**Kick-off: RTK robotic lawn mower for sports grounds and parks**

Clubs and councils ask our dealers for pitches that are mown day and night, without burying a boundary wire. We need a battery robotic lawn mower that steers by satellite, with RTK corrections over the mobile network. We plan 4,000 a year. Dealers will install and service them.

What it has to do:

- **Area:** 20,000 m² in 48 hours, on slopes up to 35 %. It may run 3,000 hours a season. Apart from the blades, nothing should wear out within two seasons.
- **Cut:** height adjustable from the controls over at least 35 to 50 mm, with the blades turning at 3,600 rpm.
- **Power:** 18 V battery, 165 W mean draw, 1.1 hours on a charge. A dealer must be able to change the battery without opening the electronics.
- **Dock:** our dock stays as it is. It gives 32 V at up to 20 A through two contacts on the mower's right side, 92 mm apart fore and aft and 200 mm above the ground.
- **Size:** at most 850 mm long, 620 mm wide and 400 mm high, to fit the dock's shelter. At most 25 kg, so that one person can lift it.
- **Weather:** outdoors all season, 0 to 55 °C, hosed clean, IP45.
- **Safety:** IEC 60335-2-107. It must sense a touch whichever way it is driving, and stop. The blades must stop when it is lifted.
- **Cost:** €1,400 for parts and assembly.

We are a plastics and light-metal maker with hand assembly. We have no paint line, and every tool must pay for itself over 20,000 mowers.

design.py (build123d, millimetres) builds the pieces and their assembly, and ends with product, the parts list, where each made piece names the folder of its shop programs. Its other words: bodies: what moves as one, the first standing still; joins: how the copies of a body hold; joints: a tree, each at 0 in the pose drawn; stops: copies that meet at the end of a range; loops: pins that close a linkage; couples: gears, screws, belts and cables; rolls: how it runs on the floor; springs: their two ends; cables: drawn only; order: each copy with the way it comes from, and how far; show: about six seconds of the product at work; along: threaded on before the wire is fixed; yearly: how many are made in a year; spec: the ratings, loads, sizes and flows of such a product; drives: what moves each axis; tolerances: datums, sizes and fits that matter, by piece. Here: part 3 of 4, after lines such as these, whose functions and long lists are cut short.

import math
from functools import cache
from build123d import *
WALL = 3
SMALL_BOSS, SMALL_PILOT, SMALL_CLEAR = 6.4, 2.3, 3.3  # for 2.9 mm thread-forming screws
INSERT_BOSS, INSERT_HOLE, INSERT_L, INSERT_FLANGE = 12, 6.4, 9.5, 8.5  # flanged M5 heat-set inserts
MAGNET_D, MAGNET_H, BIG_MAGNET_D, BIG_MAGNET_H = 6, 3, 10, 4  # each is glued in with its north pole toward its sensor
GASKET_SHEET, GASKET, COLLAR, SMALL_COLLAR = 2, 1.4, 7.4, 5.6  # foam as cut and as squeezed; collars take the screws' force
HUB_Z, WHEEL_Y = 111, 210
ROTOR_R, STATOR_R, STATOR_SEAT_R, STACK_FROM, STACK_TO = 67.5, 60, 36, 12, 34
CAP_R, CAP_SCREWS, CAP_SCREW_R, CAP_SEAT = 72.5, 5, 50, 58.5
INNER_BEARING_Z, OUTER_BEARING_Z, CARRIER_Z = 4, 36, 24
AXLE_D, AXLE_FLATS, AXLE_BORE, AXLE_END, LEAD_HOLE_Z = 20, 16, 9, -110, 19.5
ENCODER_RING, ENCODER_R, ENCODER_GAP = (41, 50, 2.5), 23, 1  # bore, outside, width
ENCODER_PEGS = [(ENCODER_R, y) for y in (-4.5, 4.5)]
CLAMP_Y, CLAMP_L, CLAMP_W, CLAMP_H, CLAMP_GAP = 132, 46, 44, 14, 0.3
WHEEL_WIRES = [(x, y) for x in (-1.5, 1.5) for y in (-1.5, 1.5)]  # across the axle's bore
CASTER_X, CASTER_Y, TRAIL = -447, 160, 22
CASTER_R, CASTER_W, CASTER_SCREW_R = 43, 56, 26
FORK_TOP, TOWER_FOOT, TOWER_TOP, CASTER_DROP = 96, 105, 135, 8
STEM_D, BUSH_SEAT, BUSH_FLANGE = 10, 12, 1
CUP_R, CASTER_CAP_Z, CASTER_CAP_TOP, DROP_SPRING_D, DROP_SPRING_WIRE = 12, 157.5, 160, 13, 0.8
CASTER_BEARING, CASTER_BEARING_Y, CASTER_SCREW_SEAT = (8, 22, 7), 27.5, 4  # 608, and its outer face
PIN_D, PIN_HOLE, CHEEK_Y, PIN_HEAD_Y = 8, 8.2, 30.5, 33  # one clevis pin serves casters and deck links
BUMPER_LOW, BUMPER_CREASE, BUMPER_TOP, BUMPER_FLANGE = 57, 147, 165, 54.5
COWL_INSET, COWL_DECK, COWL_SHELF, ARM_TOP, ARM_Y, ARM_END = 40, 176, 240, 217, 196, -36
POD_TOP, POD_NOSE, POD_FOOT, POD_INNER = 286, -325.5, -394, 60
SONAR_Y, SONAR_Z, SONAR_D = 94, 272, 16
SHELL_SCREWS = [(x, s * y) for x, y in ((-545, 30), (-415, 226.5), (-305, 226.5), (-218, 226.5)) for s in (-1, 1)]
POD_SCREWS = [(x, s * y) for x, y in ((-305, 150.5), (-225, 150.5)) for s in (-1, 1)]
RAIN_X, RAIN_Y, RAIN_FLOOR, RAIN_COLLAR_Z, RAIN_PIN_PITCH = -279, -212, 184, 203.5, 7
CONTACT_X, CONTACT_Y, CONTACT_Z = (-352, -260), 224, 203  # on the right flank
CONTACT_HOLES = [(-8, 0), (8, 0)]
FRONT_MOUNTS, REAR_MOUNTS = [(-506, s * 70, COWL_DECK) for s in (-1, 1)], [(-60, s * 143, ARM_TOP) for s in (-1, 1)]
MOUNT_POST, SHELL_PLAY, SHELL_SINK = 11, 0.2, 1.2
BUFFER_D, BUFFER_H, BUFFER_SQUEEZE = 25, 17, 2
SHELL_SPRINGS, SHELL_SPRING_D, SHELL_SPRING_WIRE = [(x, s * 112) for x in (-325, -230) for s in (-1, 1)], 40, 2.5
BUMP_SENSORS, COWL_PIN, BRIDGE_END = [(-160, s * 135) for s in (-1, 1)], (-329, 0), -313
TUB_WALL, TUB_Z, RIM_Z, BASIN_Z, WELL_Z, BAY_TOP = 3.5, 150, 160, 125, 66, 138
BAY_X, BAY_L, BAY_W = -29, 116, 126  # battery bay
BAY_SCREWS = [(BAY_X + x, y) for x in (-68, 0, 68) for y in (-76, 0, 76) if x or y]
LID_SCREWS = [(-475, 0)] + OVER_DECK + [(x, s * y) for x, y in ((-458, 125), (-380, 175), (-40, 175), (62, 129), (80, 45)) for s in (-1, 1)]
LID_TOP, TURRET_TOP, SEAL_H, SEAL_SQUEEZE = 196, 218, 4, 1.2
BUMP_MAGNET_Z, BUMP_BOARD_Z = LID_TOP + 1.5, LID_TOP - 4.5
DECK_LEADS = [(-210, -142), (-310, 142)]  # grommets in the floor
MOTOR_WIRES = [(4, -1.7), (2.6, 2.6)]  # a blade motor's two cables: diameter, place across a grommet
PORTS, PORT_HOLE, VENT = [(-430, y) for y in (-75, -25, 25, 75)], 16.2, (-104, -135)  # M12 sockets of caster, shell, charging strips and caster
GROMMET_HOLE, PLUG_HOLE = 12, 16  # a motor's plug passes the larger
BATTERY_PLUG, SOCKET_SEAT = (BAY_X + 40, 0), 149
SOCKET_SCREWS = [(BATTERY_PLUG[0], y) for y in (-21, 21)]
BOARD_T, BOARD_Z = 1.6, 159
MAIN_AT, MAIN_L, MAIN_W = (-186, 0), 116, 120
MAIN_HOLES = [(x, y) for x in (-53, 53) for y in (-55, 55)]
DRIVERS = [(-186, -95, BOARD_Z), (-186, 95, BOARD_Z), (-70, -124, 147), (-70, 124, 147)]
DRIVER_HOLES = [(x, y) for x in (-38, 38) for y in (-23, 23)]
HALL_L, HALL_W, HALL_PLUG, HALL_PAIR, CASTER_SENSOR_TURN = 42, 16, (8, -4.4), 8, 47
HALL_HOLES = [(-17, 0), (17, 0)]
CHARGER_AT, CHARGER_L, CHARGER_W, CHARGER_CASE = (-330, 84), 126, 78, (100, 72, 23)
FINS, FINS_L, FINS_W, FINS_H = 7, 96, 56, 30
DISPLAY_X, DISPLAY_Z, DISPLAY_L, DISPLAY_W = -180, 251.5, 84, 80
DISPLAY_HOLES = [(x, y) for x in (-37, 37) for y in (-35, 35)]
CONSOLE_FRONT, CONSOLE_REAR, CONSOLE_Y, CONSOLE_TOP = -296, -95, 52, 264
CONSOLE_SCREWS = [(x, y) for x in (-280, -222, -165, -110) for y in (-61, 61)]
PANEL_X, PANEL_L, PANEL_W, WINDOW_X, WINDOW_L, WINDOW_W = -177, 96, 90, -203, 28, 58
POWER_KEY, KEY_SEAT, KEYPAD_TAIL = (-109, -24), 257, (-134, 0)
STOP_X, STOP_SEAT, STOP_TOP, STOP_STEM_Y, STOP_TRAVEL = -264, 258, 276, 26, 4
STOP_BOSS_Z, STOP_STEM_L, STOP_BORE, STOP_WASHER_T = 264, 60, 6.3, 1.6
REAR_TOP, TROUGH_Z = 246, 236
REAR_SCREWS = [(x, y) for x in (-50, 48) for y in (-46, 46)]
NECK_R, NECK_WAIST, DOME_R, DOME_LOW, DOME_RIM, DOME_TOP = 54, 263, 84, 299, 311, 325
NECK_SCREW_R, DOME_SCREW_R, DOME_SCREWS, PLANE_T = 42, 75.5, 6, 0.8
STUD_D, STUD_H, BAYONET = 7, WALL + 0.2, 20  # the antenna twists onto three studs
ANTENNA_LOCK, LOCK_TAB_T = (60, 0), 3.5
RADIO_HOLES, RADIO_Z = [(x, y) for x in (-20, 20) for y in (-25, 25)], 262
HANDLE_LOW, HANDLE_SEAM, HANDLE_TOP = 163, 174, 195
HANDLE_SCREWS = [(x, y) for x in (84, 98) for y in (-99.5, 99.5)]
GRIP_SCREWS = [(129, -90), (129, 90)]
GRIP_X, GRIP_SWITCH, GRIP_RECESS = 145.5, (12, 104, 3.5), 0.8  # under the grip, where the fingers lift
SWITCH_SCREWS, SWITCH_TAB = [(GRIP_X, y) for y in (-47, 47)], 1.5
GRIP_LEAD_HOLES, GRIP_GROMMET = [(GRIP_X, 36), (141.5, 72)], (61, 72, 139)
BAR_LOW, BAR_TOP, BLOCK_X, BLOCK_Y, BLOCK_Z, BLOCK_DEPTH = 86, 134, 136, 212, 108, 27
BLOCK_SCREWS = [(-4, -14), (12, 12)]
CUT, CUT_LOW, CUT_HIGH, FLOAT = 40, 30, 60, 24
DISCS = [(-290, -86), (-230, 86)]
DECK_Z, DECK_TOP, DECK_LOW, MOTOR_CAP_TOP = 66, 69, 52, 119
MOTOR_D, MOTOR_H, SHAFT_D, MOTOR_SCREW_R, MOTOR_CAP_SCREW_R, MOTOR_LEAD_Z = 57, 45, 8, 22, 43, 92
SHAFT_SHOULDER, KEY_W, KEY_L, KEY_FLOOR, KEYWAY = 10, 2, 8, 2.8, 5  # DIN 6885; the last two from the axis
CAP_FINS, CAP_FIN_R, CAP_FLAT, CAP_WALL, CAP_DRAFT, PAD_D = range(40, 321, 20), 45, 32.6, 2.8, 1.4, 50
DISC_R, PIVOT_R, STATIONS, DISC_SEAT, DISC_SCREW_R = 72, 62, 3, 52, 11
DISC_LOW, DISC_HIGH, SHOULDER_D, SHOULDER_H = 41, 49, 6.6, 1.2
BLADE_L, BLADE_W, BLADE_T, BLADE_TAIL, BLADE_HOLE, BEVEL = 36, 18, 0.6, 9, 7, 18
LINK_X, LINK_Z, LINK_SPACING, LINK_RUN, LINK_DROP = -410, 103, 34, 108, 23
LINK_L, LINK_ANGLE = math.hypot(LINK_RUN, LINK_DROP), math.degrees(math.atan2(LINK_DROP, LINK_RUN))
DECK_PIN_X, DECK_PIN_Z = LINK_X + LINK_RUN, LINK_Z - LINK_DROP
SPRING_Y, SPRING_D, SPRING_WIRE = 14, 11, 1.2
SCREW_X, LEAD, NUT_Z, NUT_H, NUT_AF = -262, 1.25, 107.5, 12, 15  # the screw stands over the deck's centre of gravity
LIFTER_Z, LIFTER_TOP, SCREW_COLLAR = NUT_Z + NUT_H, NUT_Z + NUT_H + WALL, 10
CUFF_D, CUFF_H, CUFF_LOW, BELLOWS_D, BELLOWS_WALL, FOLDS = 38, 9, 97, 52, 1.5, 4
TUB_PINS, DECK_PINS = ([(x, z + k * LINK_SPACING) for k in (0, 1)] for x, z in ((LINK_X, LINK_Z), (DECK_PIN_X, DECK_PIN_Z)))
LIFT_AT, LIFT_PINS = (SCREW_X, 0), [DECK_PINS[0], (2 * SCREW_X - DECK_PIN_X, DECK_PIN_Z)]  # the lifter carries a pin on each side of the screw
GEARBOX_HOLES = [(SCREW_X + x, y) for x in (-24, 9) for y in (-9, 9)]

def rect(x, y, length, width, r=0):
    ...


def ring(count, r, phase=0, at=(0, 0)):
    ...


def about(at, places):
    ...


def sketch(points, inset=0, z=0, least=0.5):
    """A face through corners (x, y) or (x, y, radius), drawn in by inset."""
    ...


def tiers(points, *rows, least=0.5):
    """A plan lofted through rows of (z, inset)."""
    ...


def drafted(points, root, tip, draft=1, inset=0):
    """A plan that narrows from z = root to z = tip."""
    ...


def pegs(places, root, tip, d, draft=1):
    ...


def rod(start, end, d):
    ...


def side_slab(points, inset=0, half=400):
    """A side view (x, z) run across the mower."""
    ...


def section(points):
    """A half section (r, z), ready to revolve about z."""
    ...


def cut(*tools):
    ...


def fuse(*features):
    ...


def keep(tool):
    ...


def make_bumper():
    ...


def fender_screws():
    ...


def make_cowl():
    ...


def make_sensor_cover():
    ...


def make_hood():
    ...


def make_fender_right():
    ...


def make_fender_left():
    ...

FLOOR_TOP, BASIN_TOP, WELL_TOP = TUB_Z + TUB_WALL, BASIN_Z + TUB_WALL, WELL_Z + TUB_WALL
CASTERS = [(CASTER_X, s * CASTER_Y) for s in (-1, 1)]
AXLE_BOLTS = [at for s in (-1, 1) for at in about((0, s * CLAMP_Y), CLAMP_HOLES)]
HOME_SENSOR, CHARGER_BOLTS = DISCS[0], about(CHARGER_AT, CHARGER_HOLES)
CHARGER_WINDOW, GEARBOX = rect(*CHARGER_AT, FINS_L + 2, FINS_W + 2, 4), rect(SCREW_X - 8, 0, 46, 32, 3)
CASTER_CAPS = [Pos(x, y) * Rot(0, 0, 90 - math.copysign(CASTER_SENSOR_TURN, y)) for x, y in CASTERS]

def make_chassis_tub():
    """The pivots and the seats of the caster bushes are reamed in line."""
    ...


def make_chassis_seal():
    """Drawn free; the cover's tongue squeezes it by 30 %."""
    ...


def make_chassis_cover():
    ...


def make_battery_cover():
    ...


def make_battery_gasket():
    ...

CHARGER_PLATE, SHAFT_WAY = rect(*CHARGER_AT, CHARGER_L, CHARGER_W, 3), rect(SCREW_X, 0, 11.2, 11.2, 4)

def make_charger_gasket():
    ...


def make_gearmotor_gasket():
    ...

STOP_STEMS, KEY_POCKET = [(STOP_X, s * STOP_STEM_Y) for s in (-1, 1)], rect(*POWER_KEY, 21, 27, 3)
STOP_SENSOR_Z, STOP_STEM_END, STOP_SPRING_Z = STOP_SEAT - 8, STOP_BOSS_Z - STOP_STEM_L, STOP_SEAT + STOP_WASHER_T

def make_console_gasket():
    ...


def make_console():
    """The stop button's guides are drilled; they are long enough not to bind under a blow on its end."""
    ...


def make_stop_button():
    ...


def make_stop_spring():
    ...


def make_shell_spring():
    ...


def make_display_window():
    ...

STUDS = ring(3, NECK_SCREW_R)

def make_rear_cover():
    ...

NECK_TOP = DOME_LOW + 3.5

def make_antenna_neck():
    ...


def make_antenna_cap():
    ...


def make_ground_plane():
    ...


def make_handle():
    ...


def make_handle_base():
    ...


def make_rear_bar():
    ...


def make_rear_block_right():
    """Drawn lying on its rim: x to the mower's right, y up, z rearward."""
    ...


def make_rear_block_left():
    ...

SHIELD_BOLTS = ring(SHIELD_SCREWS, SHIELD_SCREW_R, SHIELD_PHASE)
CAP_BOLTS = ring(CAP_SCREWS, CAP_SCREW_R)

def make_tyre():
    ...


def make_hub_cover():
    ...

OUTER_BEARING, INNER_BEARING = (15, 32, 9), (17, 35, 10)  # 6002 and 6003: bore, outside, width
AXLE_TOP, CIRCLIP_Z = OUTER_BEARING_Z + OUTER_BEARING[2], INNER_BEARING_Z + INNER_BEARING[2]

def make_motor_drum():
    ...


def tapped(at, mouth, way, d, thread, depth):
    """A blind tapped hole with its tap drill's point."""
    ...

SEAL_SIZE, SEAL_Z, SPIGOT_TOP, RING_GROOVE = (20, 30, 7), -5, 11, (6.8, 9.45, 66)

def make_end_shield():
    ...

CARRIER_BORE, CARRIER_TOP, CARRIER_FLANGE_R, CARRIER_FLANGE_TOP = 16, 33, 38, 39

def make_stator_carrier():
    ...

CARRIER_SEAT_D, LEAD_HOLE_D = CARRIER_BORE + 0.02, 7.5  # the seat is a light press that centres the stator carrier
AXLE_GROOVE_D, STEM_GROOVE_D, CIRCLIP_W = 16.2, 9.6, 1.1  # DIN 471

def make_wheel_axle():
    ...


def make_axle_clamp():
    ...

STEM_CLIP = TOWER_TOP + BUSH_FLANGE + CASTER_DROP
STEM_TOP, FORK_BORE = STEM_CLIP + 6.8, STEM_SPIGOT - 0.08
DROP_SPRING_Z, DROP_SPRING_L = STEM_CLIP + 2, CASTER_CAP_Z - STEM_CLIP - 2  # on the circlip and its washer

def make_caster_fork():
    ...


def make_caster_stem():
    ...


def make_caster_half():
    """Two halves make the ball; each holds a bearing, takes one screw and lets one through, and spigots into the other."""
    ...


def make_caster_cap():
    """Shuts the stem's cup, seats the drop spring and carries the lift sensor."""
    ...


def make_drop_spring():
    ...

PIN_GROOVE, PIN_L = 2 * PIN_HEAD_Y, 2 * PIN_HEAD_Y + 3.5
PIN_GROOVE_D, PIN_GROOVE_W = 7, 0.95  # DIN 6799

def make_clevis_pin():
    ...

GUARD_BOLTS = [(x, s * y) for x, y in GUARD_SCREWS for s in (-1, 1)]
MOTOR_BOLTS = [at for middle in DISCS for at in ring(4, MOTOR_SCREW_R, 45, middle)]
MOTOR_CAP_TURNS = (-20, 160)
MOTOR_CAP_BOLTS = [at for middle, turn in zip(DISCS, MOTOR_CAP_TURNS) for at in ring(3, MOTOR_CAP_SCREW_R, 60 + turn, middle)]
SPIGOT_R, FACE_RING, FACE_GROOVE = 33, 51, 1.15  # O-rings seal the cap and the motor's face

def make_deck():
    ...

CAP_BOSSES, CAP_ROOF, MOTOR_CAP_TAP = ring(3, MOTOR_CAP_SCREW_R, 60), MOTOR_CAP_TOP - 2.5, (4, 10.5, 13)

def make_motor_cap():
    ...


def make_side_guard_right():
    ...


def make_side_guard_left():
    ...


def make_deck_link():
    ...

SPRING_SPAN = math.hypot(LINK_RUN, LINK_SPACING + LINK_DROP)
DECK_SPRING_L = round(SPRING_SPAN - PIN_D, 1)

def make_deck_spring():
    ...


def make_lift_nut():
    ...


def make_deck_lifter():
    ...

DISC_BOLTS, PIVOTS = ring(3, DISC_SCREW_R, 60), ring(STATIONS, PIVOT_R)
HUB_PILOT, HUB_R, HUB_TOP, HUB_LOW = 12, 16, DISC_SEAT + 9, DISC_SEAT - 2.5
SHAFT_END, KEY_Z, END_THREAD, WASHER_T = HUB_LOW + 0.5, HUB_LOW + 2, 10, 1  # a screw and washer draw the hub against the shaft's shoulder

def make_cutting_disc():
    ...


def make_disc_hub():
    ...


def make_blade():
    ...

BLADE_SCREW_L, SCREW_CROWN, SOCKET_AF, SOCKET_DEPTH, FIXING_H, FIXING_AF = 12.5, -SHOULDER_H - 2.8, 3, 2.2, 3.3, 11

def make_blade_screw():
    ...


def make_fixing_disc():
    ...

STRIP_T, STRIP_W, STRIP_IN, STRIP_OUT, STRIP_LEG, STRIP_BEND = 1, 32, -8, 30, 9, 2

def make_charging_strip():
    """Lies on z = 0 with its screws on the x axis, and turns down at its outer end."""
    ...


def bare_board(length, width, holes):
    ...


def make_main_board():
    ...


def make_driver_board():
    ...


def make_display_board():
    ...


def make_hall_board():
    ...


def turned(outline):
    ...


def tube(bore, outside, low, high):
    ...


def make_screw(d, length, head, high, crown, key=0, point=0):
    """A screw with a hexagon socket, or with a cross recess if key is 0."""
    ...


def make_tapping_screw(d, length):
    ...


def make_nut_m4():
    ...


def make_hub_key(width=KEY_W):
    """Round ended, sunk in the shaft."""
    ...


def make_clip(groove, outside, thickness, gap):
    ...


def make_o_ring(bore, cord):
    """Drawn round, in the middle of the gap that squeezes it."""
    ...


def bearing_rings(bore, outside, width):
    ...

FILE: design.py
def make_stator():
    """27 wound teeth on a 72 mm bore."""
    with BuildPart() as piece:
        add(tube(2 * STATOR_SEAT_R, 84, STACK_FROM, STACK_TO))
        with BuildSketch(Plane.XY.offset(STACK_FROM)):
            with PolarLocations(50, 27):
                Rectangle(18, 5)
            with PolarLocations(STATOR_R - 1.2, 27):
                Rectangle(2, 11.5)
        extrude(amount=STACK_TO - STACK_FROM)
        with BuildSketch(Plane.XY.offset(STACK_FROM - 4)):
            with PolarLocations(50, 27):
                RectangleRounded(14, 9, 2)
        extrude(amount=STACK_TO - STACK_FROM + 8)
    return piece.part


def make_rotor():
    """30 magnets in a steel ring."""
    with BuildPart() as piece:
        add(tube(127, 2 * ROTOR_R - 0.06, STACK_FROM, STACK_TO))
        with BuildSketch(Plane.XY.offset(STACK_FROM)):
            with PolarLocations(STATOR_R + 2.2, 30):
                Rectangle(3.2, 11.5)
        extrude(amount=STACK_TO - STACK_FROM)
    return piece.part


def make_encoder_head():
    with BuildPart() as piece:
        extrude(sketch(rect(ENCODER_R, 0, 12, 14, 1), z=CIRCLIP_Z + ENCODER_GAP), CARRIER_TOP - 4 - CIRCLIP_Z - ENCODER_GAP, dir=(0, 0, 1))
        fuse(*pegs(ENCODER_PEGS, CARRIER_TOP - 4, CARRIER_TOP - 0.5, 3, 0))
    return piece.part


MOTOR_THREAD = 8


def make_blade_motor():
    bore = SHAFT_SHOULDER / 2 + 0.05
    with BuildPart() as piece:
        revolve(section([(bore, -2), (5.9, -2), (5.9, 0), (MOTOR_D / 2, 0), (MOTOR_D / 2, MOTOR_H, 2), (0, MOTOR_H), (0, 36.1), (bore, 36.1)]), Axis.Z)
        cut(*pegs(ring(4, MOTOR_SCREW_R, 45), -1, MOTOR_THREAD + 1, 4, 0))
    return piece.part


def make_blade_motor_shaft():
    r, shoulder = SHAFT_D / 2 - 0.005, SHAFT_SHOULDER / 2
    with BuildPart() as piece:
        revolve(section([(0, SHAFT_END), (r - 0.4, SHAFT_END), (r, SHAFT_END + 0.4), (r, HUB_TOP), (shoulder, HUB_TOP), (shoulder, DECK_TOP + 36), (0, DECK_TOP + 36)]), Axis.Z)
        cut(make_hub_key(KEY_W - 0.02), tapped((0, 0), SHAFT_END, 1, 4, END_THREAD, END_THREAD + 2))  # the keyseat is P9
    return piece.part


LIFT_SCREW_LOW, LIFT_SCREW_TOP, GASKET_TOP = NUT_Z + CUT_LOW - CUT, LIFTER_Z + CUT_HIGH - CUT, FLOOR_TOP + GASKET


def make_lift_gearmotor():
    with BuildPart() as piece:
        extrude(sketch(GEARBOX, z=GASKET_TOP), 25, dir=(0, 0, 1))
        fuse(rod((SCREW_X - 31, 0, GASKET_TOP + 12.6), (SCREW_X - 74, 0, GASKET_TOP + 12.6), 24.4), rod((SCREW_X, 0, GASKET_TOP), (SCREW_X, 0, TUB_Z + 1), 10.9))
        cut(rod((SCREW_X, 0, TUB_Z - 1), (SCREW_X, 0, GASKET_TOP + 18), 8.1), *pegs(GEARBOX_HOLES, FLOOR_TOP, GASKET_TOP + 7, 3, 0))
    return piece.part

def make_lift_screw():
    """Its collar and a washer on its end stop the nut."""
    r = SCREW_COLLAR / 2
    with BuildPart() as piece:
        revolve(section([(0, LIFT_SCREW_LOW), (3.4, LIFT_SCREW_LOW), (4, LIFT_SCREW_LOW + 0.6), (4, LIFT_SCREW_TOP), (r, LIFT_SCREW_TOP), (r, TUB_Z + 0.9), (4, TUB_Z + 0.9), (4, GASKET_TOP + 17.9), (0, GASKET_TOP + 17.9)]), Axis.Z)
        cut(tapped((0, 0), LIFT_SCREW_LOW, 1, 4, END_THREAD + 1, END_THREAD + 3))
    return piece.part


def make_bellows():
    low, high = CUFF_LOW + CUFF_H, TUB_Z - CUFF_H
    folds = [((BELLOWS_D / 2 - BELLOWS_WALL if k % 2 else CUFF_D / 2), low + (high - low) * k / (2 * FOLDS)) for k in range(2 * FOLDS + 1)]
    inside = [(CUFF_D / 2, CUFF_LOW), *folds, (CUFF_D / 2, TUB_Z)]
    return turned([(r, z - CUFF_LOW) for r, z in inside] + [(r + BELLOWS_WALL, z - CUFF_LOW) for r, z in reversed(inside)])


def make_ear_clamp():
    """Drawn closed, into the cuff that it squeezes."""
    bore = CUFF_D + 2 * BELLOWS_WALL - 0.5
    with BuildPart() as piece:
        add(tube(bore, bore + 1.2, 1, CUFF_H - 1))
        extrude(sketch(rect(bore / 2 + 2.2, 0, 3.8, 7, 1), z=1), CUFF_H - 2, dir=(0, 0, 1))
    return piece.part


def make_lift_sensor():
    with BuildPart() as piece:
        extrude(sketch(rect(0, 0, HALL_L + 2, 10, 4)), 2, dir=(0, 0, 1))
        extrude(sketch(rect(0, 0, 24, 14, 2)), 7, dir=(0, 0, 1))
        cut(*pegs(HALL_HOLES, -1, 3, SMALL_CLEAR, 0))
    return piece.part


def make_grip_switch():
    """Hangs under z = 0, by a thin tab at each end."""
    width, length, high = GRIP_SWITCH
    with BuildPart() as piece:
        extrude(sketch(rect(GRIP_X, 0, width, length, 2)), SWITCH_TAB, dir=(0, 0, -1))
        extrude(sketch(rect(GRIP_X, 0, width, length - 20, 2)), high, dir=(0, 0, -1))
        cut(*pegs(SWITCH_SCREWS, 1, -high, SMALL_CLEAR, 0))
    return piece.part


def make_shoulder_screw(length):
    """ISO 7379, 6 mm with an M5 thread, its shoulder on z = 0."""
    with BuildPart() as piece:
        revolve(section([(0, -9.5), (2.5, -9.5), (2.5, 0), (3, 0), (3, length), (5, length), (5, length + 4.5), (0, length + 4.5)]), Axis.Z)
        with BuildSketch(Plane.XY.offset(length + 4.5)):
            RegularPolygon(1.5, 6, major_radius=False)
        extrude(amount=-2.5, mode=Mode.SUBTRACT)
    return piece.part


def make_insert():
    return turned([(2.5, 0), (INSERT_FLANGE / 2, 0), (INSERT_FLANGE / 2, -1), (INSERT_HOLE / 2, -1), (INSERT_HOLE / 2 - 0.08, -INSERT_L), (2.5, -INSERT_L)])


def cable_seal(outline, cables):
    """cables: (diameter, x, y) of each; its hole is a tenth tighter."""
    with BuildPart() as piece:
        revolve(section(outline), Axis.Z)
        cut(*[rod((x, y, -10), (x, y, 10), 0.9 * d) for d, x, y in cables])
    return piece.part


def make_grommet(hole, cables):
    r = 1.07 * hole / 2  # squeezed by its hole
    return cable_seal([(0, -3.6), (r - 1.2, -3.6), (r + 0.3, -1.4), (r, -1.4), (r, 1.4), (r + 1.8, 1.4), (r + 1.8, 3.6), (0, 3.6)], cables)


PORT_LOW, PORT_TOP, PLUG_EXIT, PLUG_REACH = -12, 12, 25, 25


def make_port():
    """An M12 socket with an M16 x 1.5 shank; its flange seats on z = 0."""
    return turned([(0, PORT_LOW), (8, PORT_LOW), (8, 0), (10, 0), (10, 3), (7.2, 3), (7.2, PORT_TOP), (6, PORT_TOP), (6, PORT_TOP - 8), (0, PORT_TOP - 8)])


def make_plug():
    """Angled; its cable leaves along x."""
    with BuildPart() as piece:
        revolve(section([(0, PORT_TOP - 7), (6, PORT_TOP - 7), (6, PORT_TOP), (7.5, PORT_TOP), (7.5, 19), (6.5, 19), (6.5, PLUG_EXIT + 6.5, 3), (0, PLUG_EXIT + 6.5)]), Axis.Z)
        add(rod((0, 0, PLUG_EXIT), (PLUG_REACH, 0, PLUG_EXIT), 11))
    return piece.part


def make_thin_nut(d, across, high):
    with BuildPart() as piece:
        with BuildSketch():
            RegularPolygon(across / 2, 6, major_radius=False)
            Circle(d / 2, mode=Mode.SUBTRACT)
        extrude(amount=high)
    return piece.part


def make_ring_terminal():
    """Its barrel lies along y."""
    with BuildPart() as piece:
        fuse(tube(4.3, 9, 0, 0.8), rod((0, 6, 2.6), (0, 15, 2.6), 5.2))
        extrude(sketch(rect(0, 7, 4, 7)), 0.8, dir=(0, 0, 1))
    return piece.part


def make_vent():
    r = GROMMET_HOLE / 2
    return turned([(0, 5), (r + 2.5, 5), (r + 2.5, 0), (r, 0), (r, -WALL), (r + 0.4, -WALL), (r - 0.6, -WALL - 3), (r - 1.5, -WALL - 3), (r - 1.5, 2), (0, 2)])


BATTERY_LOW, BATTERY_TOP, SOCKET_TOP = WELL_Z - GASKET + 1, BAY_TOP - 2, SOCKET_SEAT + 6


def make_battery():
    with BuildPart() as piece:
        extrude(sketch(rect(BAY_X, 0, BAY_L - 5, BAY_W - 5, 6), z=BATTERY_LOW), BATTERY_TOP - BATTERY_LOW, dir=(0, 0, 1))
        extrude(sketch(rect(*BATTERY_PLUG, 11, 23, 2), z=BAY_TOP), 11.5, dir=(0, 0, -1), mode=Mode.SUBTRACT)
    return piece.part


def make_battery_socket():
    with BuildPart() as piece:
        extrude(sketch(rect(*BATTERY_PLUG, 13.8, 50, 3), z=SOCKET_SEAT), 2, dir=(0, 0, 1))
        extrude(sketch(rect(*BATTERY_PLUG, 13.8, 25.8, 3), z=BAY_TOP), SOCKET_TOP - BAY_TOP, dir=(0, 0, 1))
        extrude(sketch(rect(*BATTERY_PLUG, 10.6, 22.6, 2), z=BAY_TOP), 10, dir=(0, 0, -1))
        cut(*pegs(SOCKET_SCREWS, SOCKET_SEAT - 1, SOCKET_TOP, SMALL_CLEAR, 0))
    return piece.part


def make_charger():
    """Its fins hang out under the floor."""
    with BuildPart() as piece:
        extrude(sketch(CHARGER_PLATE, z=GASKET_TOP), 3, dir=(0, 0, 1))
        extrude(sketch(rect(*CHARGER_AT, *CHARGER_CASE[:2], 2), z=GASKET_TOP), CHARGER_CASE[2], dir=(0, 0, 1))
        with BuildSketch(Plane.XY.offset(GASKET_TOP)):
            with Locations(CHARGER_AT), GridLocations(0, (FINS_W - 2) / (FINS - 1), 1, FINS):
                Rectangle(FINS_L - 2, 2)
        extrude(amount=-FINS_H)
        cut(*pegs(CHARGER_BOLTS, FLOOR_TOP, GASKET_TOP + 4, SMALL_CLEAR, 0))
    return piece.part


def make_module(length, width, holes, case):
    """A bought module: a base plate with its holes, and a case (length, width, height) on it."""
    with BuildPart() as piece:
        add(bare_board(length, width, holes))
        extrude(sketch(rect(0, 0, *case[:2], 2), z=BOARD_T), case[2], dir=(0, 0, 1))
    return piece.part


def make_block(length, width, high, r):
    with BuildPart() as piece:
        with BuildSketch():
            RectangleRounded(length, width, r)
        extrude(amount=high)
    return piece.part


KEYS = [(x, y) for x in (-170, -154) for y in (-27, -9, 9, 27)]


def make_keypad():
    with BuildPart() as piece:
        extrude(sketch(rect(PANEL_X, 0, PANEL_L, PANEL_W, 6)), 1, dir=(0, 0, 1))
        extrude(sketch(rect(WINDOW_X, 0, WINDOW_L + 6.4, WINDOW_W + 6.4, 3)), 1, dir=(0, 0, 1), mode=Mode.SUBTRACT)
        fuse(*[drafted(rect(*at, 11, 13, 3), 1, 1.6, 30) for at in KEYS])
    return piece.part


def make_power_key():
    with BuildPart() as piece:
        add(tiers(rect(0, 0, 19, 25, 3), (0, 0), (6, 0), (7.5, 1.5)))
        add(rod((0, 0, 0), (0, 0, -18), 12))
    return piece.part


def make_sonar():
    """The can lies at the back of a sleeve that is cut to the pod's slope, with a lip before the wall and a bead behind it."""
    high = 2 * POD_TOP - COWL_DECK
    slope = [(POD_FOOT, COWL_DECK), (0, COWL_DECK), (0, high), (2 * POD_NOSE - POD_FOOT, high)]

    def along(d, end=-314):
        return rod((-350, 0, SONAR_Z), (end, 0, SONAR_Z), d)

    with BuildPart() as piece:
        fuse(along(SONAR_D + 0.4), along(SONAR_D + 1.6) - side_slab(slope), along(SONAR_D + 1.2) & (side_slab(slope, WALL) - side_slab(slope, WALL + 1.5)))
        cut(along(SONAR_D - 2, -328.5))
        keep(side_slab(slope, -0.8))
    return piece.part


# ---- Places

FLIP = Rot(180, 0, 0)
SIDES, SQUEEZE = (-1, 1), (GASKET_SHEET - GASKET) / 2
WHEELS = [Pos(0, s * WHEEL_Y, HUB_Z) * Rot(-90 * s, 0, 0) for s in SIDES]
SWIVELS = [Pos(*at) for at in CASTERS]
SPINDLES = [Pos(*at) * Rot(0, 0, turn) for at, turn in zip(DISCS, (0, 60))]
STATION_PLACES = [spindle * Rot(0, 0, 360 * k / STATIONS) * Pos(PIVOT_R, 0) for spindle in SPINDLES for k in range(STATIONS)]
BLADE_LEVELS = (CUT, DISC_HIGH + SHOULDER_H / 2 - BLADE_T / 2 + 0.1)
CAP_PLACES = [Pos(*at) * Rot(0, 0, turn) for at, turn in zip(DISCS, MOTOR_CAP_TURNS)]
PINS = [Pos(x, PIN_HEAD_Y, z) * Rot(-90, 0, 0) for x, z in TUB_PINS + DECK_PINS] + [Pos(x + TRAIL, y + PIN_HEAD_Y, CASTER_R) * Rot(-90, 0, 0) for x, y in CASTERS]
PINS.append(Pos(LIFT_PINS[1][0], -PIN_HEAD_Y, DECK_PIN_Z) * Rot(90, 0, 0))  # from the left, clear of the right motor
SPRING_WAY = Vector(LINK_RUN, 0, -LINK_SPACING - LINK_DROP).normalized()
SPRING_STARTS = [Vector(LINK_X, s * SPRING_Y, LINK_Z + LINK_SPACING) + SPRING_WAY * (SPRING_SPAN - DECK_SPRING_L) / 2 for s in SIDES]
BALL_HALVES = [Pos(x + TRAIL, y, CASTER_R) * turn for x, y in CASTERS for turn in (Rot(90, 0, 0), Rot(-90, 0, 0))]
BLOCKS = [Location(Plane((BLOCK_X, s * BLOCK_Y, BLOCK_Z), x_dir=(0, 1, 0), z_dir=(1, 0, 0))) for s in SIDES]
HALL_PLACES = [Pos(*HOME_SENSOR, BOARD_Z), *[Pos(*at, BUMP_BOARD_Z) * Rot(0, 0, 90) * Rot(0, 180, 0) for at in BUMP_SENSORS], Pos(STOP_X, 0, STOP_SENSOR_Z + BOARD_T) * FLIP]
DISPLAY_PLACE = Pos(DISPLAY_X, 0, DISPLAY_Z) * FLIP
CONTACT_BOLTS = [at for x in CONTACT_X for at in about((x, CONTACT_Y), CONTACT_HOLES)]
FLOOR_GROMMETS = [Pos(*at, TUB_Z + TUB_WALL / 2) * Rot(0, 0, turn) for at, turn in zip(DECK_LEADS, (0, 180))]
PORT_PLACES = [Pos(*at, LID_TOP) * Rot(0, 0, turn) for at, turn in zip(PORTS, (-90, 0, 0, 90))]
SIGNAL_PORTS, CHARGE_PORT = PORT_PLACES[:2] + PORT_PLACES[3:], PORT_PLACES[2]


def down(places, z):
    """Screws that are driven downward, their heads on z."""
    return [Pos(at[0], at[1], z) for at in places]


def up(places, z):
    return [place * FLIP for place in down(places, z)]


def on(bases, places):
    return [base * place for base in bases for place in places]


if __name__ == "__main__":
    tapping_16, tapping_19, tapping_22, tapping_25, tapping_38 = (make_tapping_screw(4.2, length) for length in (16, 19, 22, 25, 38))
    tapping_small, tapping_13 = make_tapping_screw(2.9, 9.5), make_tapping_screw(2.9, 13)
    cap_m4, button_m4 = make_screw(4, 12, 7, 4, (3.6, 6.3), 3), make_screw(4, 10, 7.6, 2.2, (0.5, 3.6), 2.5)
    button_m5, cap_m5 = make_screw(5, 12, 9.5, 2.75, (0.6, 4.4), 3), make_screw(5, 35, 8.5, 5, (4.5, 7.7), 4)
    pan_m3, nut_m4, wide_washer, insert = make_screw(3, 10, 5.6, 2.4, (1.1, 3.2)), make_nut_m4(), tube(4.3, 12, 0, WASHER_T), make_insert()
    motor_wires, wheel_wires = [(d, 0, y) for d, y in MOTOR_WIRES], [(1.8, *at) for at in WHEEL_WIRES]
    motor_grommet, wheel_grommet = make_grommet(PLUG_HOLE, motor_wires), make_grommet(PLUG_HOLE, wheel_wires)
    axle_plug = cable_seal([(0, -1.5), (6, -1.5), (6, 0), (AXLE_BORE / 2 + 0.5, 0), (AXLE_BORE / 2 + 0.5, 6.5), (AXLE_BORE / 2 - 0.5, 8), (0, 8)], wheel_wires)
    port, port_nut, port_plug = make_port(), make_thin_nut(16, 19, 3), make_plug()
    long_button_m4, strip_sleeve, strip_washer, terminal = make_screw(4, 12, 7.6, 2.2, (0.5, 3.6), 2.5), tube(4.3, 7, 0, WALL), tube(4.3, 9, 0, 0.8), make_ring_terminal()
    stop_screw, stop_ring, face_ring, sealing_washer = make_shoulder_screw(STOP_STEM_L), make_o_ring(5.7, 1.5), make_o_ring(FACE_RING, 1.5), tube(4.3, 9, 0, 1.5)
    tyre, hub_cover, drum, shield, carrier, axle, clamp = make_tyre(), make_hub_cover(), make_motor_drum(), make_end_shield(), make_stator_carrier(), make_wheel_axle(), make_axle_clamp()
    stator, rotor, encoder_ring, encoder_head = make_stator(), make_rotor(), tube(*ENCODER_RING[:2], CIRCLIP_Z - ENCODER_RING[2], CIRCLIP_Z), make_encoder_head()
    inner_bearing, outer_bearing, caster_bearing = bearing_rings(*INNER_BEARING), bearing_rings(*OUTER_BEARING), bearing_rings(*CASTER_BEARING)
    shaft_seal, drum_ring, axle_clip = tube(*SEAL_SIZE[:2], 0, SEAL_SIZE[2]), make_o_ring(2 * RING_GROOVE[2] - 0.4, 2), make_clip(AXLE_GROOVE_D, 21, 1, 2)
    fork, stem, ball_half, pin, pin_clip = make_caster_fork(), make_caster_stem(), make_caster_half(), make_clevis_pin(), make_clip(PIN_GROOVE_D, 14, 0.9, 5.8)
    bush, stem_clip = turned([(5.025, 0), (9, 0), (9, BUSH_FLANGE), (6.03, BUSH_FLANGE), (6.03, 9.5), (5.8, 10), (5.025, 10)]), make_clip(STEM_GROOVE_D, 13.6, 1, 1.5)
    caster_cap, lift_sensor, drop_spring, stem_washer, caster_shim = make_caster_cap(), make_lift_sensor(), make_drop_spring(), tube(10, 16, 0, 1), tube(8, 12, 0, 1)
    shell_spring, mount_washer, slot_washer, buffer = make_shell_spring(), tube(5.3, 45, 0, 1.5), tube(4.3, 20, 0, 1.5), tube(MOUNT_POST, BUFFER_D, 0, BUFFER_H)
    magnet, big_magnet = tube(0, MAGNET_D, 0, MAGNET_H), tube(0, BIG_MAGNET_D, 0, BIG_MAGNET_H)
    motor, motor_shaft, motor_cap, cap_ring = make_blade_motor(), make_blade_motor_shaft(), make_motor_cap(), make_o_ring(2 * SPIGOT_R - 0.4, 2)
    thermal_pad, hub_key, ear_clamp = tube(0, PAD_D, -1.5, 1.5), make_hub_key(), make_ear_clamp()
    disc, hub, blade, blade_screw, fixing_disc = make_cutting_disc(), make_disc_hub(), make_blade(), make_blade_screw(), make_fixing_disc()
    link, deck_spring, stop_spring, stop_washer = make_deck_link(), make_deck_spring(), make_stop_spring(), tube(6.4, 18, 0, STOP_WASHER_T)
    driver, hall, strip, sonar = make_driver_board(), make_hall_board(), make_charging_strip(), make_sonar()
    lead_bush = tube(6, LEAD_HOLE_D + 0.2, 4, 9)
    rain_pin = turned([(0, 0), (1.25, 0), (1.25, 5), (2, 5), (2, 6), (1.25, 6), (1.25, 16), (0, 16)])
    on_boards = lambda holes: down(holes, BOARD_T)
    assembly = Compound(children=[
        Pos() * make_chassis_tub(),  # Chassis tub-1
        Pos(0, 0, -SEAL_SQUEEZE / 2) * make_chassis_seal(),  # Chassis seal-1
        Pos() * make_chassis_cover(),  # Chassis cover-1
        *[place * tapping_small for place in on(HALL_PLACES, on_boards(HALL_HOLES))],  # Sensor screw
        *[place * tapping_22 for place in up(LID_SCREWS, TUB_Z)],  # Cover screw
        *[place * insert for place in up(AXLE_BOLTS, BASIN_Z) + down([ANTENNA_LOCK], TROUGH_Z) + up(STOP_STEMS, STOP_BOSS_Z)],  # Insert
        *[place * motor_grommet for place in FLOOR_GROMMETS],  # Floor grommet
        *[wheel * Pos(0, 0, 90 - WHEEL_Y) * wheel_grommet for wheel in WHEELS],  # Wheel lead grommet
        Pos(0, 0, TURRET_TOP - WALL / 2) * make_grommet(GROMMET_HOLE, [(4, 0, 0)]),  # Antenna grommet-1
        Pos(GRIP_GROMMET) * Rot(0, 90, 0) * make_grommet(GROMMET_HOLE, [(2.4, 0, 0)]),  # Grip grommet-1
        *[place * port for place in SIGNAL_PORTS],  # Signal socket
        CHARGE_PORT * port,  # Charge socket-1
        *[place * port_nut for place in up(PORTS, LID_TOP - WALL)],  # Socket nut
        *[place * port_plug for place in SIGNAL_PORTS],  # Signal plug
        CHARGE_PORT * port_plug,  # Charge plug-1
        Pos(*VENT, LID_TOP) * make_vent(),  # Vent-1
        Pos() * make_battery(),  # Battery-1
        Pos() * make_battery_socket(),  # Battery socket-1
        *[place * tapping_small for place in down(SOCKET_SCREWS, SOCKET_SEAT + 2)],  # Socket screw
        Pos(BAY_X, 0, BATTERY_TOP) * make_block(40, 90, 3, 2),  # Battery pad-1
        Pos(0, 0, WELL_Z - GASKET - SQUEEZE) * make_battery_gasket(),  # Battery gasket-1
        Pos() * make_battery_cover(),  # Battery cover-1
        *[place * tapping_16 for place in up(BAY_SCREWS, WELL_Z - GASKET - WALL)],  # Battery cover screw
        Pos(*MAIN_AT, BOARD_Z) * make_main_board(),  # Main board-1
        *[Pos(at) * driver for at in DRIVERS],  # Motor driver board
        *[place * hall for place in HALL_PLACES],  # Hall sensor board
        Pos(0, 0, FLOOR_TOP - SQUEEZE) * make_charger_gasket(),  # Charger gasket-1
        Pos() * make_charger(),  # Charger-1
        *[place * tapping_small for place in on([Pos(*MAIN_AT, BOARD_Z)], on_boards(MAIN_HOLES)) + on([Pos(at) for at in DRIVERS], on_boards(DRIVER_HOLES)) + down(CHARGER_BOLTS, GASKET_TOP + 3)],  # Board screw
        Pos(0, 0, LID_TOP - SQUEEZE) * make_console_gasket(),  # Console gasket-1
        Pos() * make_console(),  # Console-1
        *[place * tapping_16 for place in up(CONSOLE_SCREWS, LID_TOP - WALL)],  # Console screw
        DISPLAY_PLACE * make_display_board(),  # Display board-1
        *[place * tapping_small for place in on([DISPLAY_PLACE], on_boards(DISPLAY_HOLES))],  # Display screw
        Pos(WINDOW_X, 0, DISPLAY_Z) * make_block(34, 62, 9, 1),  # Display-1
        Pos(WINDOW_X, 0, CONSOLE_TOP - 0.8) * make_display_window(),  # Display window-1
        Pos(0, 0, CONSOLE_TOP - 0.8) * make_keypad(),  # Keypad-1
        Pos(*POWER_KEY, KEY_SEAT) * make_power_key(),  # Power key-1
        Pos(*POWER_KEY, KEY_SEAT - 6) * make_thin_nut(12, 14, 2),  # Key nut-1
        Pos() * make_stop_button(),  # Stop button-1
        *[place * stop_spring for place in down(STOP_STEMS, STOP_SPRING_Z)],  # Stop spring
        *[place * stop_ring for place in down(STOP_STEMS, STOP_SEAT - 1)],  # Stop O-ring
        *[place * stop_washer for place in down(STOP_STEMS, STOP_SEAT)],  # Stop washer
        *[place * stop_screw for place in up(STOP_STEMS, STOP_BOSS_Z)],  # Stop screw, nylon patch
        *[place * magnet for place in down(CASTERS, STEM_TOP) + down(BUMP_SENSORS, BUMP_MAGNET_Z)],  # Magnet
        Pos(STOP_X, 0, STOP_SEAT + STOP_TRAVEL + 0.5) * big_magnet,  # Stop magnet-1
        Pos(*HOME_SENSOR, MOTOR_CAP_TOP) * big_magnet,  # Home magnet-1
        Pos() * make_rear_cover(),  # Rear cover-1
        *[place * sealing_washer for place in up(REAR_SCREWS, TURRET_TOP - WALL)],  # Sealing washer
        *[place * tapping_16 for place in up(REAR_SCREWS, TURRET_TOP - WALL - 1.5)],  # Rear cover screw
        Pos() * make_antenna_neck(),  # Antenna neck-1
        *[place * wide_washer for place in up(STUDS, TROUGH_Z - STUD_H)],  # Neck washer
        *[place * tapping_16 for place in up(STUDS, TROUGH_Z - STUD_H - WASHER_T)],  # Neck screw
        Pos(*ANTENNA_LOCK, TROUGH_Z + LOCK_TAB_T) * button_m5,  # Antenna lock screw-1
        Pos(0, 0, RADIO_Z) * make_module(50, 60, RADIO_HOLES, (30, 56, 9)),  # RTK receiver-1
        *[place * tapping_small for place in down(RADIO_HOLES, RADIO_Z + BOARD_T)],  # Receiver screw
        Pos(0, 0, NECK_TOP) * make_ground_plane(),  # Ground plane-1
        Pos(0, 0, NECK_TOP + PLANE_T) * turned([(0, 0), (30, 0), (30, 6), (22, 6), (22, 12), (0, 12)]),  # GNSS antenna-1
        Pos() * make_antenna_cap(),  # Antenna cap-1
        *[place * tapping_small for place in up(ring(DOME_SCREWS, DOME_SCREW_R), DOME_LOW + 0.5)],  # Antenna screw
        Pos() * make_handle(),  # Handle-1
        Pos() * make_handle_base(),  # Handle base-1
        Pos(0, 0, HANDLE_LOW + GRIP_RECESS) * make_grip_switch(),  # Grip switch-1
        *[place * tapping_small for place in up(SWITCH_SCREWS, HANDLE_LOW + GRIP_RECESS - SWITCH_TAB)],  # Switch screw
        *[place * tapping_25 for place in up(GRIP_SCREWS, HANDLE_LOW)],  # Grip screw
        *[place * tapping_38 for place in up(HANDLE_SCREWS, TUB_Z - WALL)],  # Handle screw
        Pos() * make_rear_bar(),  # Rear bar-1
        BLOCKS[0] * make_rear_block_left(),  # Rear block left-1
        BLOCKS[1] * make_rear_block_right(),  # Rear block right-1
        *[place * tapping_16 for s, block in zip(SIDES, BLOCKS) for place in on([block], up([(s * y, z) for y, z in BLOCK_SCREWS], -3.9))],  # Block screw
        *[Pos(0, s * CLAMP_Y, HUB_Z) * turn * clamp for turn in (Rot(), FLIP) for s in SIDES],  # Axle clamp
        *[place * cap_m5 for place in up(AXLE_BOLTS, HUB_Z - CLAMP_H)],  # Clamp bolt, thread lock
        *[wheel * axle for wheel in WHEELS],  # Wheel axle
        *[wheel * carrier for wheel in WHEELS],  # Stator carrier
        *[wheel * stator for wheel in WHEELS],  # Wheel motor stator
        *[wheel * encoder_head for wheel in WHEELS],  # Wheel encoder head
        *[wheel * Pos(0, 0, LEAD_HOLE_Z) * Rot(-90, 0, 0) * lead_bush for wheel in WHEELS],  # Axle grommet
        *[wheel * Pos(0, 0, AXLE_END) * axle_plug for wheel in WHEELS],  # Axle plug
        *[wheel * Pos(0, 0, CIRCLIP_Z) * axle_clip for wheel in WHEELS],  # Axle circlip
        *[wheel * Pos(0, 0, INNER_BEARING_Z) * inner_bearing[0] for wheel in WHEELS],  # Shield bearing inner
        *[wheel * Pos(0, 0, INNER_BEARING_Z) * inner_bearing[1] for wheel in WHEELS],  # Shield bearing outer
        *[wheel * Pos(0, 0, OUTER_BEARING_Z) * outer_bearing[0] for wheel in WHEELS],  # Drum bearing inner
        *[wheel * Pos(0, 0, OUTER_BEARING_Z) * outer_bearing[1] for wheel in WHEELS],  # Drum bearing outer
        *[wheel * drum for wheel in WHEELS],  # Motor drum
        *[wheel * rotor for wheel in WHEELS],  # Wheel motor rotor
        *[wheel * shield for wheel in WHEELS],  # End shield
        *[wheel * encoder_ring for wheel in WHEELS],  # Wheel encoder ring
        *[wheel * Pos(0, 0, SEAL_Z) * shaft_seal for wheel in WHEELS],  # Shaft seal
        *[wheel * Pos(0, 0, sum(RING_GROOVE[:2]) / 2) * drum_ring for wheel in WHEELS],  # Drum O-ring
        *[place * cap_m4 for place in on(WHEELS, up(SHIELD_BOLTS, 1))],  # Shield screw, thread lock
        *[wheel * tyre for wheel in WHEELS],  # Tyre
        *[wheel * hub_cover for wheel in WHEELS],  # Hub cover
        *[place * button_m5 for place in on(WHEELS, down(CAP_BOLTS, CAP_SEAT + 2.7))],  # Hub screw, nylon patch
        *[place * bush for place in down(CASTERS, TOWER_FOOT - BUSH_FLANGE) + up(CASTERS, TOWER_TOP + BUSH_FLANGE)],  # Caster bush
        *[swivel * fork for swivel in SWIVELS],  # Caster fork
        *[swivel * stem for swivel in SWIVELS],  # Caster stem
        *[place * stem_clip for place in down(CASTERS, STEM_CLIP)],  # Stem circlip
        *[place * stem_washer for place in down(CASTERS, DROP_SPRING_Z - 1)],  # Stem washer
        *[place * drop_spring for place in down(CASTERS, DROP_SPRING_Z)],  # Drop spring
        *[place * caster_cap for place in CASTER_CAPS],  # Caster cap
        *[place * Pos(0, 0, CASTER_CAP_TOP) * lift_sensor for place in CASTER_CAPS],  # Lift sensor
        *[place * tapping_13 for place in on(CASTER_CAPS, down(HALL_HOLES, CASTER_CAP_TOP + 2))],  # Caster cap screw
        *[place * ball_half for place in BALL_HALVES],  # Caster wheel half
        *[place * Pos(0, 0, CASTER_BEARING_Y - CASTER_BEARING[2]) * caster_bearing[0] for place in BALL_HALVES],  # Caster bearing inner
        *[place * Pos(0, 0, CASTER_BEARING_Y - CASTER_BEARING[2]) * caster_bearing[1] for place in BALL_HALVES],  # Caster bearing outer
        *[place * Pos(0, 0, CASTER_BEARING_Y) * caster_shim for place in BALL_HALVES],  # Caster shim
        *[place * Pos(0, -CASTER_SCREW_R, CASTER_SCREW_SEAT) * tapping_small for place in BALL_HALVES],  # Caster screw
        *[place * pin for place in PINS],  # Clevis pin
        *[place * Pos(0, 0, -PIN_GROOVE - 0.92) * pin_clip for place in PINS],  # Pin clip
        Pos() * make_deck(),  # Deck-1
        Pos() * make_side_guard_left(),  # Side guard left-1
        Pos() * make_side_guard_right(),  # Side guard right-1
        *[place * tapping_16 for place in down(GUARD_BOLTS, DECK_TOP + WALL)],  # Guard screw
        *[place * face_ring for place in down(DISCS, DECK_TOP - FACE_GROOVE / 2)],  # Motor O-ring
        *[place * motor for place in down(DISCS, DECK_TOP)],  # Blade motor
        *[spindle * motor_shaft for spindle in SPINDLES],  # Blade motor shaft
        *[place * button_m4 for place in up(MOTOR_BOLTS, DECK_Z)],  # Motor screw, thread lock
        *[place * cap_ring for place in down(DISCS, DECK_TOP + 1.3)],  # Cap O-ring

        *[place * thermal_pad for place in down(DISCS, (DECK_TOP + MOTOR_H + CAP_ROOF) / 2)],  # Thermal pad
        *[place * motor_cap for place in CAP_PLACES],  # Motor cap
        *[place * long_button_m4 for place in up(MOTOR_CAP_BOLTS, DECK_Z)],  # Motor cap screw, thread lock
        *[cap * Pos(CAP_FLAT, 0, MOTOR_LEAD_Z) * Rot(0, 90, 0) * motor_grommet for cap in CAP_PLACES],  # Cap grommet
        *[spindle * hub for spindle in SPINDLES],  # Disc hub
        *[spindle * hub_key for spindle in SPINDLES],  # Hub key
        *[place * wide_washer for place in up(DISCS, HUB_LOW)],  # Hub washer
        *[place * button_m4 for place in up(DISCS, HUB_LOW - WASHER_T)],  # Hub end screw, thread lock
        *[spindle * disc for spindle in SPINDLES],  # Cutting disc
        *[place * button_m4 for place in on(SPINDLES, up(DISC_BOLTS, DISC_SEAT - WALL))],  # Disc screw, thread lock
        *[station * Pos(0, 0, z) * blade for z in BLADE_LEVELS for station in STATION_PLACES],  # Blade
        *[station * Pos(0, 0, DISC_LOW) * blade_screw for station in STATION_PLACES],  # Blade screw, thread lock
        *[station * Pos(0, 0, DISC_HIGH) * fixing_disc for station in STATION_PLACES],  # Fixing disc
        *[Pos(x, 0, z) * Rot(0, LINK_ANGLE, 0) * link for x, z in TUB_PINS],  # Deck link
        *[Location(Plane(start, z_dir=SPRING_WAY)) * deck_spring for start in SPRING_STARTS],  # Deck spring
        Pos(0, 0, FLOOR_TOP - SQUEEZE) * make_gearmotor_gasket(),  # Gearmotor gasket-1
        Pos() * make_lift_gearmotor(),  # Lift gearmotor-1
        Pos(SCREW_X, 0) * make_lift_screw(),  # Lift screw-1
        *[place * pan_m3 for place in up(GEARBOX_HOLES, TUB_Z)],  # Gearmotor screw, thread lock
        Pos() * make_lift_nut(),  # Lift nut-1
        Pos() * make_deck_lifter(),  # Deck lifter-1
        Pos(*LIFT_AT, LIFT_SCREW_LOW) * FLIP * wide_washer,  # Lift washer-1
        Pos(*LIFT_AT, LIFT_SCREW_LOW - WASHER_T) * FLIP * button_m4,  # Lift end screw, thread lock-1
        Pos(*LIFT_AT, CUFF_LOW) * make_bellows(),  # Lift bellows-1
        *[Pos(*LIFT_AT, z) * ear_clamp for z in (TUB_Z - CUFF_H, CUFF_LOW)],  # Bellows clamp
        *[place * shell_spring for place in down(SHELL_SPRINGS, LID_TOP)],  # Shell spring
        *[place * buffer for place in down(FRONT_MOUNTS, FLOOR_TOP)],  # Shell buffer
        *[Pos(x, y, z + SHELL_PLAY) * mount_washer for x, y, z in FRONT_MOUNTS],  # Mount washer
        *[Pos(x, y, z + SHELL_PLAY) * slot_washer for x, y, z in REAR_MOUNTS],  # Slot washer
        *[Pos(x, y, z + SHELL_PLAY + 1.5) * tapping_16 for x, y, z in FRONT_MOUNTS + REAR_MOUNTS],  # Mount screw
        Pos() * make_cowl(),  # Cowl-1
        Pos() * make_bumper(),  # Bumper-1
        Pos() * make_hood(),  # Hood-1
        *[place * tapping_19 for place in up(SHELL_SCREWS, BUMPER_TOP - WALL)],  # Shell screw
        Pos() * make_sensor_cover(),  # Sensor cover-1
        *[place * tapping_16 for place in up(POD_SCREWS, COWL_SHELF - WALL)],  # Sensor cover screw
        *[Pos(0, s * SONAR_Y) * sonar for s in SIDES],  # Ultrasonic sensor
        Pos() * make_fender_left(),  # Fender left-1
        Pos() * make_fender_right(),  # Fender right-1
        *[place * tapping_16 for place in down(fender_screws(), ARM_TOP + 4)],  # Fender screw
        *[Pos(RAIN_X + s * RAIN_PIN_PITCH / 2, RAIN_Y, RAIN_FLOOR - 5) * rain_pin for s in SIDES],  # Rain sensor pin
        *[Pos(x, CONTACT_Y, CONTACT_Z) * strip for x in CONTACT_X],  # Charging strip
        *[place * long_button_m4 for place in down(CONTACT_BOLTS, CONTACT_Z + STRIP_T)],  # Strip screw
        *[place * strip_sleeve for place in up(CONTACT_BOLTS, CONTACT_Z)],  # Strip sleeve
        *[place * strip_washer for place in up(CONTACT_BOLTS[::2], CONTACT_Z - WALL)],  # Strip washer
        *[place * terminal for place in up(CONTACT_BOLTS[1::2], CONTACT_Z - WALL)],  # Ring terminal
        *[place * nut_m4 for place in up(CONTACT_BOLTS, CONTACT_Z - WALL - 0.8)],  # Strip nut
    ])


# ---- The product

UP, DOWN, FRONT, REAR, LEFT, RIGHT = [0, 0, 1], [0, 0, -1], [-1, 0, 0], [1, 0, 0], [0, -1, 0], [0, 1, 0]
RED, BLACK, DARK, GREY, WHITE = "#d4212d plastic", "#262626 plastic", "#3d3d3f plastic", "#77787a plastic", "#ececea plastic"


def made(folder, material, finish):
    return {"folder": folder, "material": material, "finish": finish}


def bought(name, material, finish, grams, **more):
    return {"bought": name, "material": material, "finish": finish, "grams": grams, **more}


def stock(name, finish="stainless steel"):
    return {"bought": name, "finish": finish}


def thread(male, d, pitch, start, end):
    return {"male": male, "d": d, "pitch": pitch, "from": list(start), "to": list(end)}


def some(name, *numbers):
    return [f"{name}-{n}" for n in numbers]


def run(name, last, first=1):
    return some(name, *range(first, last + 1))


def put(copies, way=None, travel=40, **more):
    copies = [copies] if isinstance(copies, str) else copies
    return {"put": copies, "from": list(way), "travel": travel, **more} if way else {"put": copies, **more}


def group(name, *steps):
    return {"group": name, "steps": list(steps)}


BLADE_MOTOR = "brushless DC motor 57 mm 18 V 80 W 3600 rpm 0.22 N m with Hall encoder, thermistor, shaft seal, and keyed and tapped shaft"
LIFT_MOTOR = "worm gear motor JGY-370 18 V 5 W 100 rpm 0.2 N m with encoder, suppression capacitors, shaft seal and M8 threaded shaft with collar and tapped end"
WHEEL_MOTOR = "frameless outer-rotor brushless motor 135 x 22, 27 slots, 30 poles, 18 V 60 W 7 N m"
PORT_THREADS = [thread(True, 16, 1.5, (0, 0, 0), (0, 0, PORT_LOW)), thread(False, 12, 1, (0, 0, PORT_TOP), (0, 0, PORT_TOP - 8))]
PLUG_THREADS = [thread(True, 12, 1, (0, 0, PORT_TOP), (0, 0, PORT_TOP - 7))]
PIECES = {
    "Chassis tub": made("chassis_tub", "PP-GF30", BLACK),
    "Chassis cover": made("chassis_cover", "PP-GF30", BLACK),
    "Battery cover": made("battery_cover", "PP-GF30", BLACK),
    **{f"{use} gasket": made(f"{use.lower()}_gasket", "foam", "black rubber") for use in ("Battery", "Console", "Charger", "Gearmotor")},  # closed-cell EPDM
    "Console": made("console", "ASA", BLACK),
    "Display window": made("display_window", "PC", "clear"),
    "Stop button": made("stop_button", "ASA", RED),
    "Stop spring": made("stop_spring", "stainless steel 304", "stainless steel"),
    "Rear cover": made("rear_cover", "ASA", RED),
    "Antenna neck": made("antenna_neck", "ASA", BLACK),
    "Antenna cap": made("antenna_cap", "ASA", WHITE),
    "Ground plane": made("ground_plane", "galvanised steel DX51D", "zinc steel"),
    "Handle": made("handle", "PP-GF30", BLACK),
    "Handle base": made("handle_base", "PP-GF30", BLACK),
    "Rear bar": made("rear_bar", "PP-GF30", BLACK),
    "Rear block left": made("rear_block_left", "PP", BLACK),
    "Rear block right": made("rear_block_right", "PP", BLACK),
    "Main board": made("main_board", "FR4", "green plastic"),
    "Motor driver board": made("driver_board", "FR4", "green plastic"),
    "Display board": made("display_board", "FR4", "green plastic"),
    "Hall sensor board": made("hall_board", "FR4", "green plastic"),
    "Axle clamp": made("axle_clamp", "aluminium 6061-T6", "aluminium"),
    "Wheel axle": made("wheel_axle", "stainless steel 303", "stainless steel"),
    "Stator carrier": made("stator_carrier", "aluminium A380", "aluminium"),
    "Motor drum": made("motor_drum", "aluminium A380", "aluminium"),
    "End shield": made("end_shield", "aluminium A380", "aluminium"),
    "Tyre": made("tyre", "rubber EPDM", RED),
    "Hub cover": made("hub_cover", "ASA", GREY),
    "Caster fork": made("caster_fork", "PA6-GF30", BLACK),
    "Caster stem": made("caster_stem", "stainless steel 304", "stainless steel"),
    "Caster wheel half": made("caster_half", "PP", BLACK),
    "Caster cap": made("caster_cap", "PP-GF30", BLACK),
    "Drop spring": made("drop_spring", "stainless steel 304", "stainless steel"),
    "Clevis pin": made("clevis_pin", "stainless steel 304", "stainless steel"),
    "Deck": made("deck", "PP-GF30", BLACK),
    "Side guard left": made("side_guard_left", "PP", BLACK),
    "Side guard right": made("side_guard_right", "PP", BLACK),
    "Motor cap": made("motor_cap", "aluminium A380", "aluminium"),
    "Disc hub": made("disc_hub", "aluminium 6061-T6", "aluminium"),
    "Cutting disc": made("cutting_disc", "PA6-GF30", BLACK),
    "Blade": made("blade", "stainless steel 420", "stainless steel"),
    "Blade screw, thread lock": {**made("blade_screw", "stainless steel 304", "stainless steel"), "threads": [thread(True, 4, 0.7, (0, 0, 2), (0, 0, BLADE_SCREW_L))]},
    "Fixing disc": {**made("fixing_disc", "stainless steel 304", "stainless steel"), "threads": [thread(False, 4, 0.7, (0, 0, 0), (0, 0, SHOULDER_H + FIXING_H))]},
    "Deck link": made("deck_link", "PA6-GF30", BLACK),
    "Deck spring": made("deck_spring", "stainless steel 304", "stainless steel"),
    "Lift nut": made("lift_nut", "acetal (POM)", BLACK),
    "Deck lifter": made("deck_lifter", "acetal (POM)", BLACK),
    "Shell spring": made("shell_spring", "stainless steel 304", "stainless steel"),
    "Cowl": made("cowl", "ASA", DARK),
    "Bumper": made("bumper", "ASA", RED),
    "Hood": made("hood", "ASA", WHITE),
    "Sensor cover": made("sensor_cover", "ASA", DARK),
    "Fender left": made("fender_left", "ASA", "#58595b plastic"),
    "Fender right": made("fender_right", "ASA", "#58595b plastic"),
    "Charging strip": made("charging_strip", "phosphor bronze", "nickel"),
    "Chassis seal": bought("EPDM sponge cord 3.6 x 4, joined endless", "foam", "black rubber", 12),
    "Floor grommet": bought("split sealing grommet, 16 mm hole, for cables of 4 and 2.6 mm", "rubber EPDM", "black rubber", 2),
    "Wheel lead grommet": bought("split sealing grommet, 16 mm hole, for four wires of 1.8 mm", "rubber EPDM", "black rubber", 2),
    "Cap grommet": bought("split sealing grommet, 16 mm hole, for cables of 4 and 2.6 mm", "rubber EPDM", "black rubber", 2),
    "Grip grommet": bought("split sealing grommet, 12 mm hole, for a cable of 2.4 mm", "rubber EPDM", "black rubber", 1),
    "Antenna grommet": bought("split sealing grommet, 12 mm hole, for a cable of 4 mm", "rubber EPDM", "black rubber", 1),
    "Axle plug": bought("silicone wire seal, 9 mm bore, for four wires of 1.8 mm", "silicone", "black rubber", 0.6),
    "Signal socket": bought("M12 A-coded panel socket IP67 with O-ring and leads, 8 poles 2 A, M16 x 1.5", "brass C360", "nickel", 22, threads=PORT_THREADS),
    "Charge socket": bought("M12 L-coded panel socket IP67 with O-ring and leads, 4 poles 16 A, M16 x 1.5", "brass C360", "nickel", 26, threads=PORT_THREADS),
    "Signal plug": bought("M12 A-coded angled plug IP67, 8 poles 2 A", "TPU", BLACK, 16, threads=PLUG_THREADS),
    "Charge plug": bought("M12 L-coded angled plug IP67, 4 poles 16 A", "TPU", BLACK, 20, threads=PLUG_THREADS),  # two poles for each strip
    "Socket nut": bought("lock nut M16 x 1.5, 19 across flats", "brass C360", "nickel", 3, threads=[thread(False, 16, 1.5, (0, 0, 0), (0, 0, 3))]),
    "Key nut": bought("panel nut M12 x 0.75, 14 across flats", "brass C360", "nickel", 1, threads=[thread(False, 12, 0.75, (0, 0, 0), (0, 0, 2))]),
    "Battery pad": bought("self-adhesive EPDM foam pad 40 x 90 x 3", "foam", "black rubber", 2),
    "Axle grommet": bought("silicone grommet sleeve, 7.5 mm hole, 6 mm bore", "silicone", "black rubber", 0.2),
    "Vent": bought("snap-in pressure vent with PTFE membrane, 12 mm hole", "PA6", BLACK, 1),
    "Battery": bought("lithium-ion battery pack 18 V 10 Ah 180 Wh with protection board, balancing, thermistor and on-off input", "ABS", DARK, 1600),
    "Battery socket": bought("blade connector 40 A, 5 poles, panel type", "PA6-GF30 V0", BLACK, 14),
    "Charger": bought("step-down charger module 32 V to 20 V 20 A, 96 %, with reverse blocking, on-off and current-setting inputs, dock and current outputs, potted in a finned case", "aluminium 6063-T6", "aluminium", 690),
    "Display": bought("LCD module 128 x 64, I2C, 3.3 V", "glass", "#9aa596 plastic", 24),
    "Keypad": bought("membrane keypad, 8 keys, self-adhesive", "PET", "#303032 plastic", 9),
    "Power key": bought("latching push switch M12 IP67 with O-ring and rectangular cap, 24 V 1 A", "PA6", DARK, 8, threads=[thread(True, 12, 0.75, (0, 0, 0), (0, 0, -10))]),
    "RTK receiver": bought("RTK GNSS receiver module with 4G and Bluetooth radio, 5 V 2 W, potted", "FR4", "aluminium", 55),
    "GNSS antenna": bought("stacked patch antenna L1 L2, 60 mm, self-adhesive", "ceramic", "#c9b98f plastic", 110),
    "Ultrasonic sensor": bought("sealed ultrasonic sensor 40 kHz 5 V in a 16 mm snap-in rubber sleeve", "rubber EPDM", "black rubber", 9),
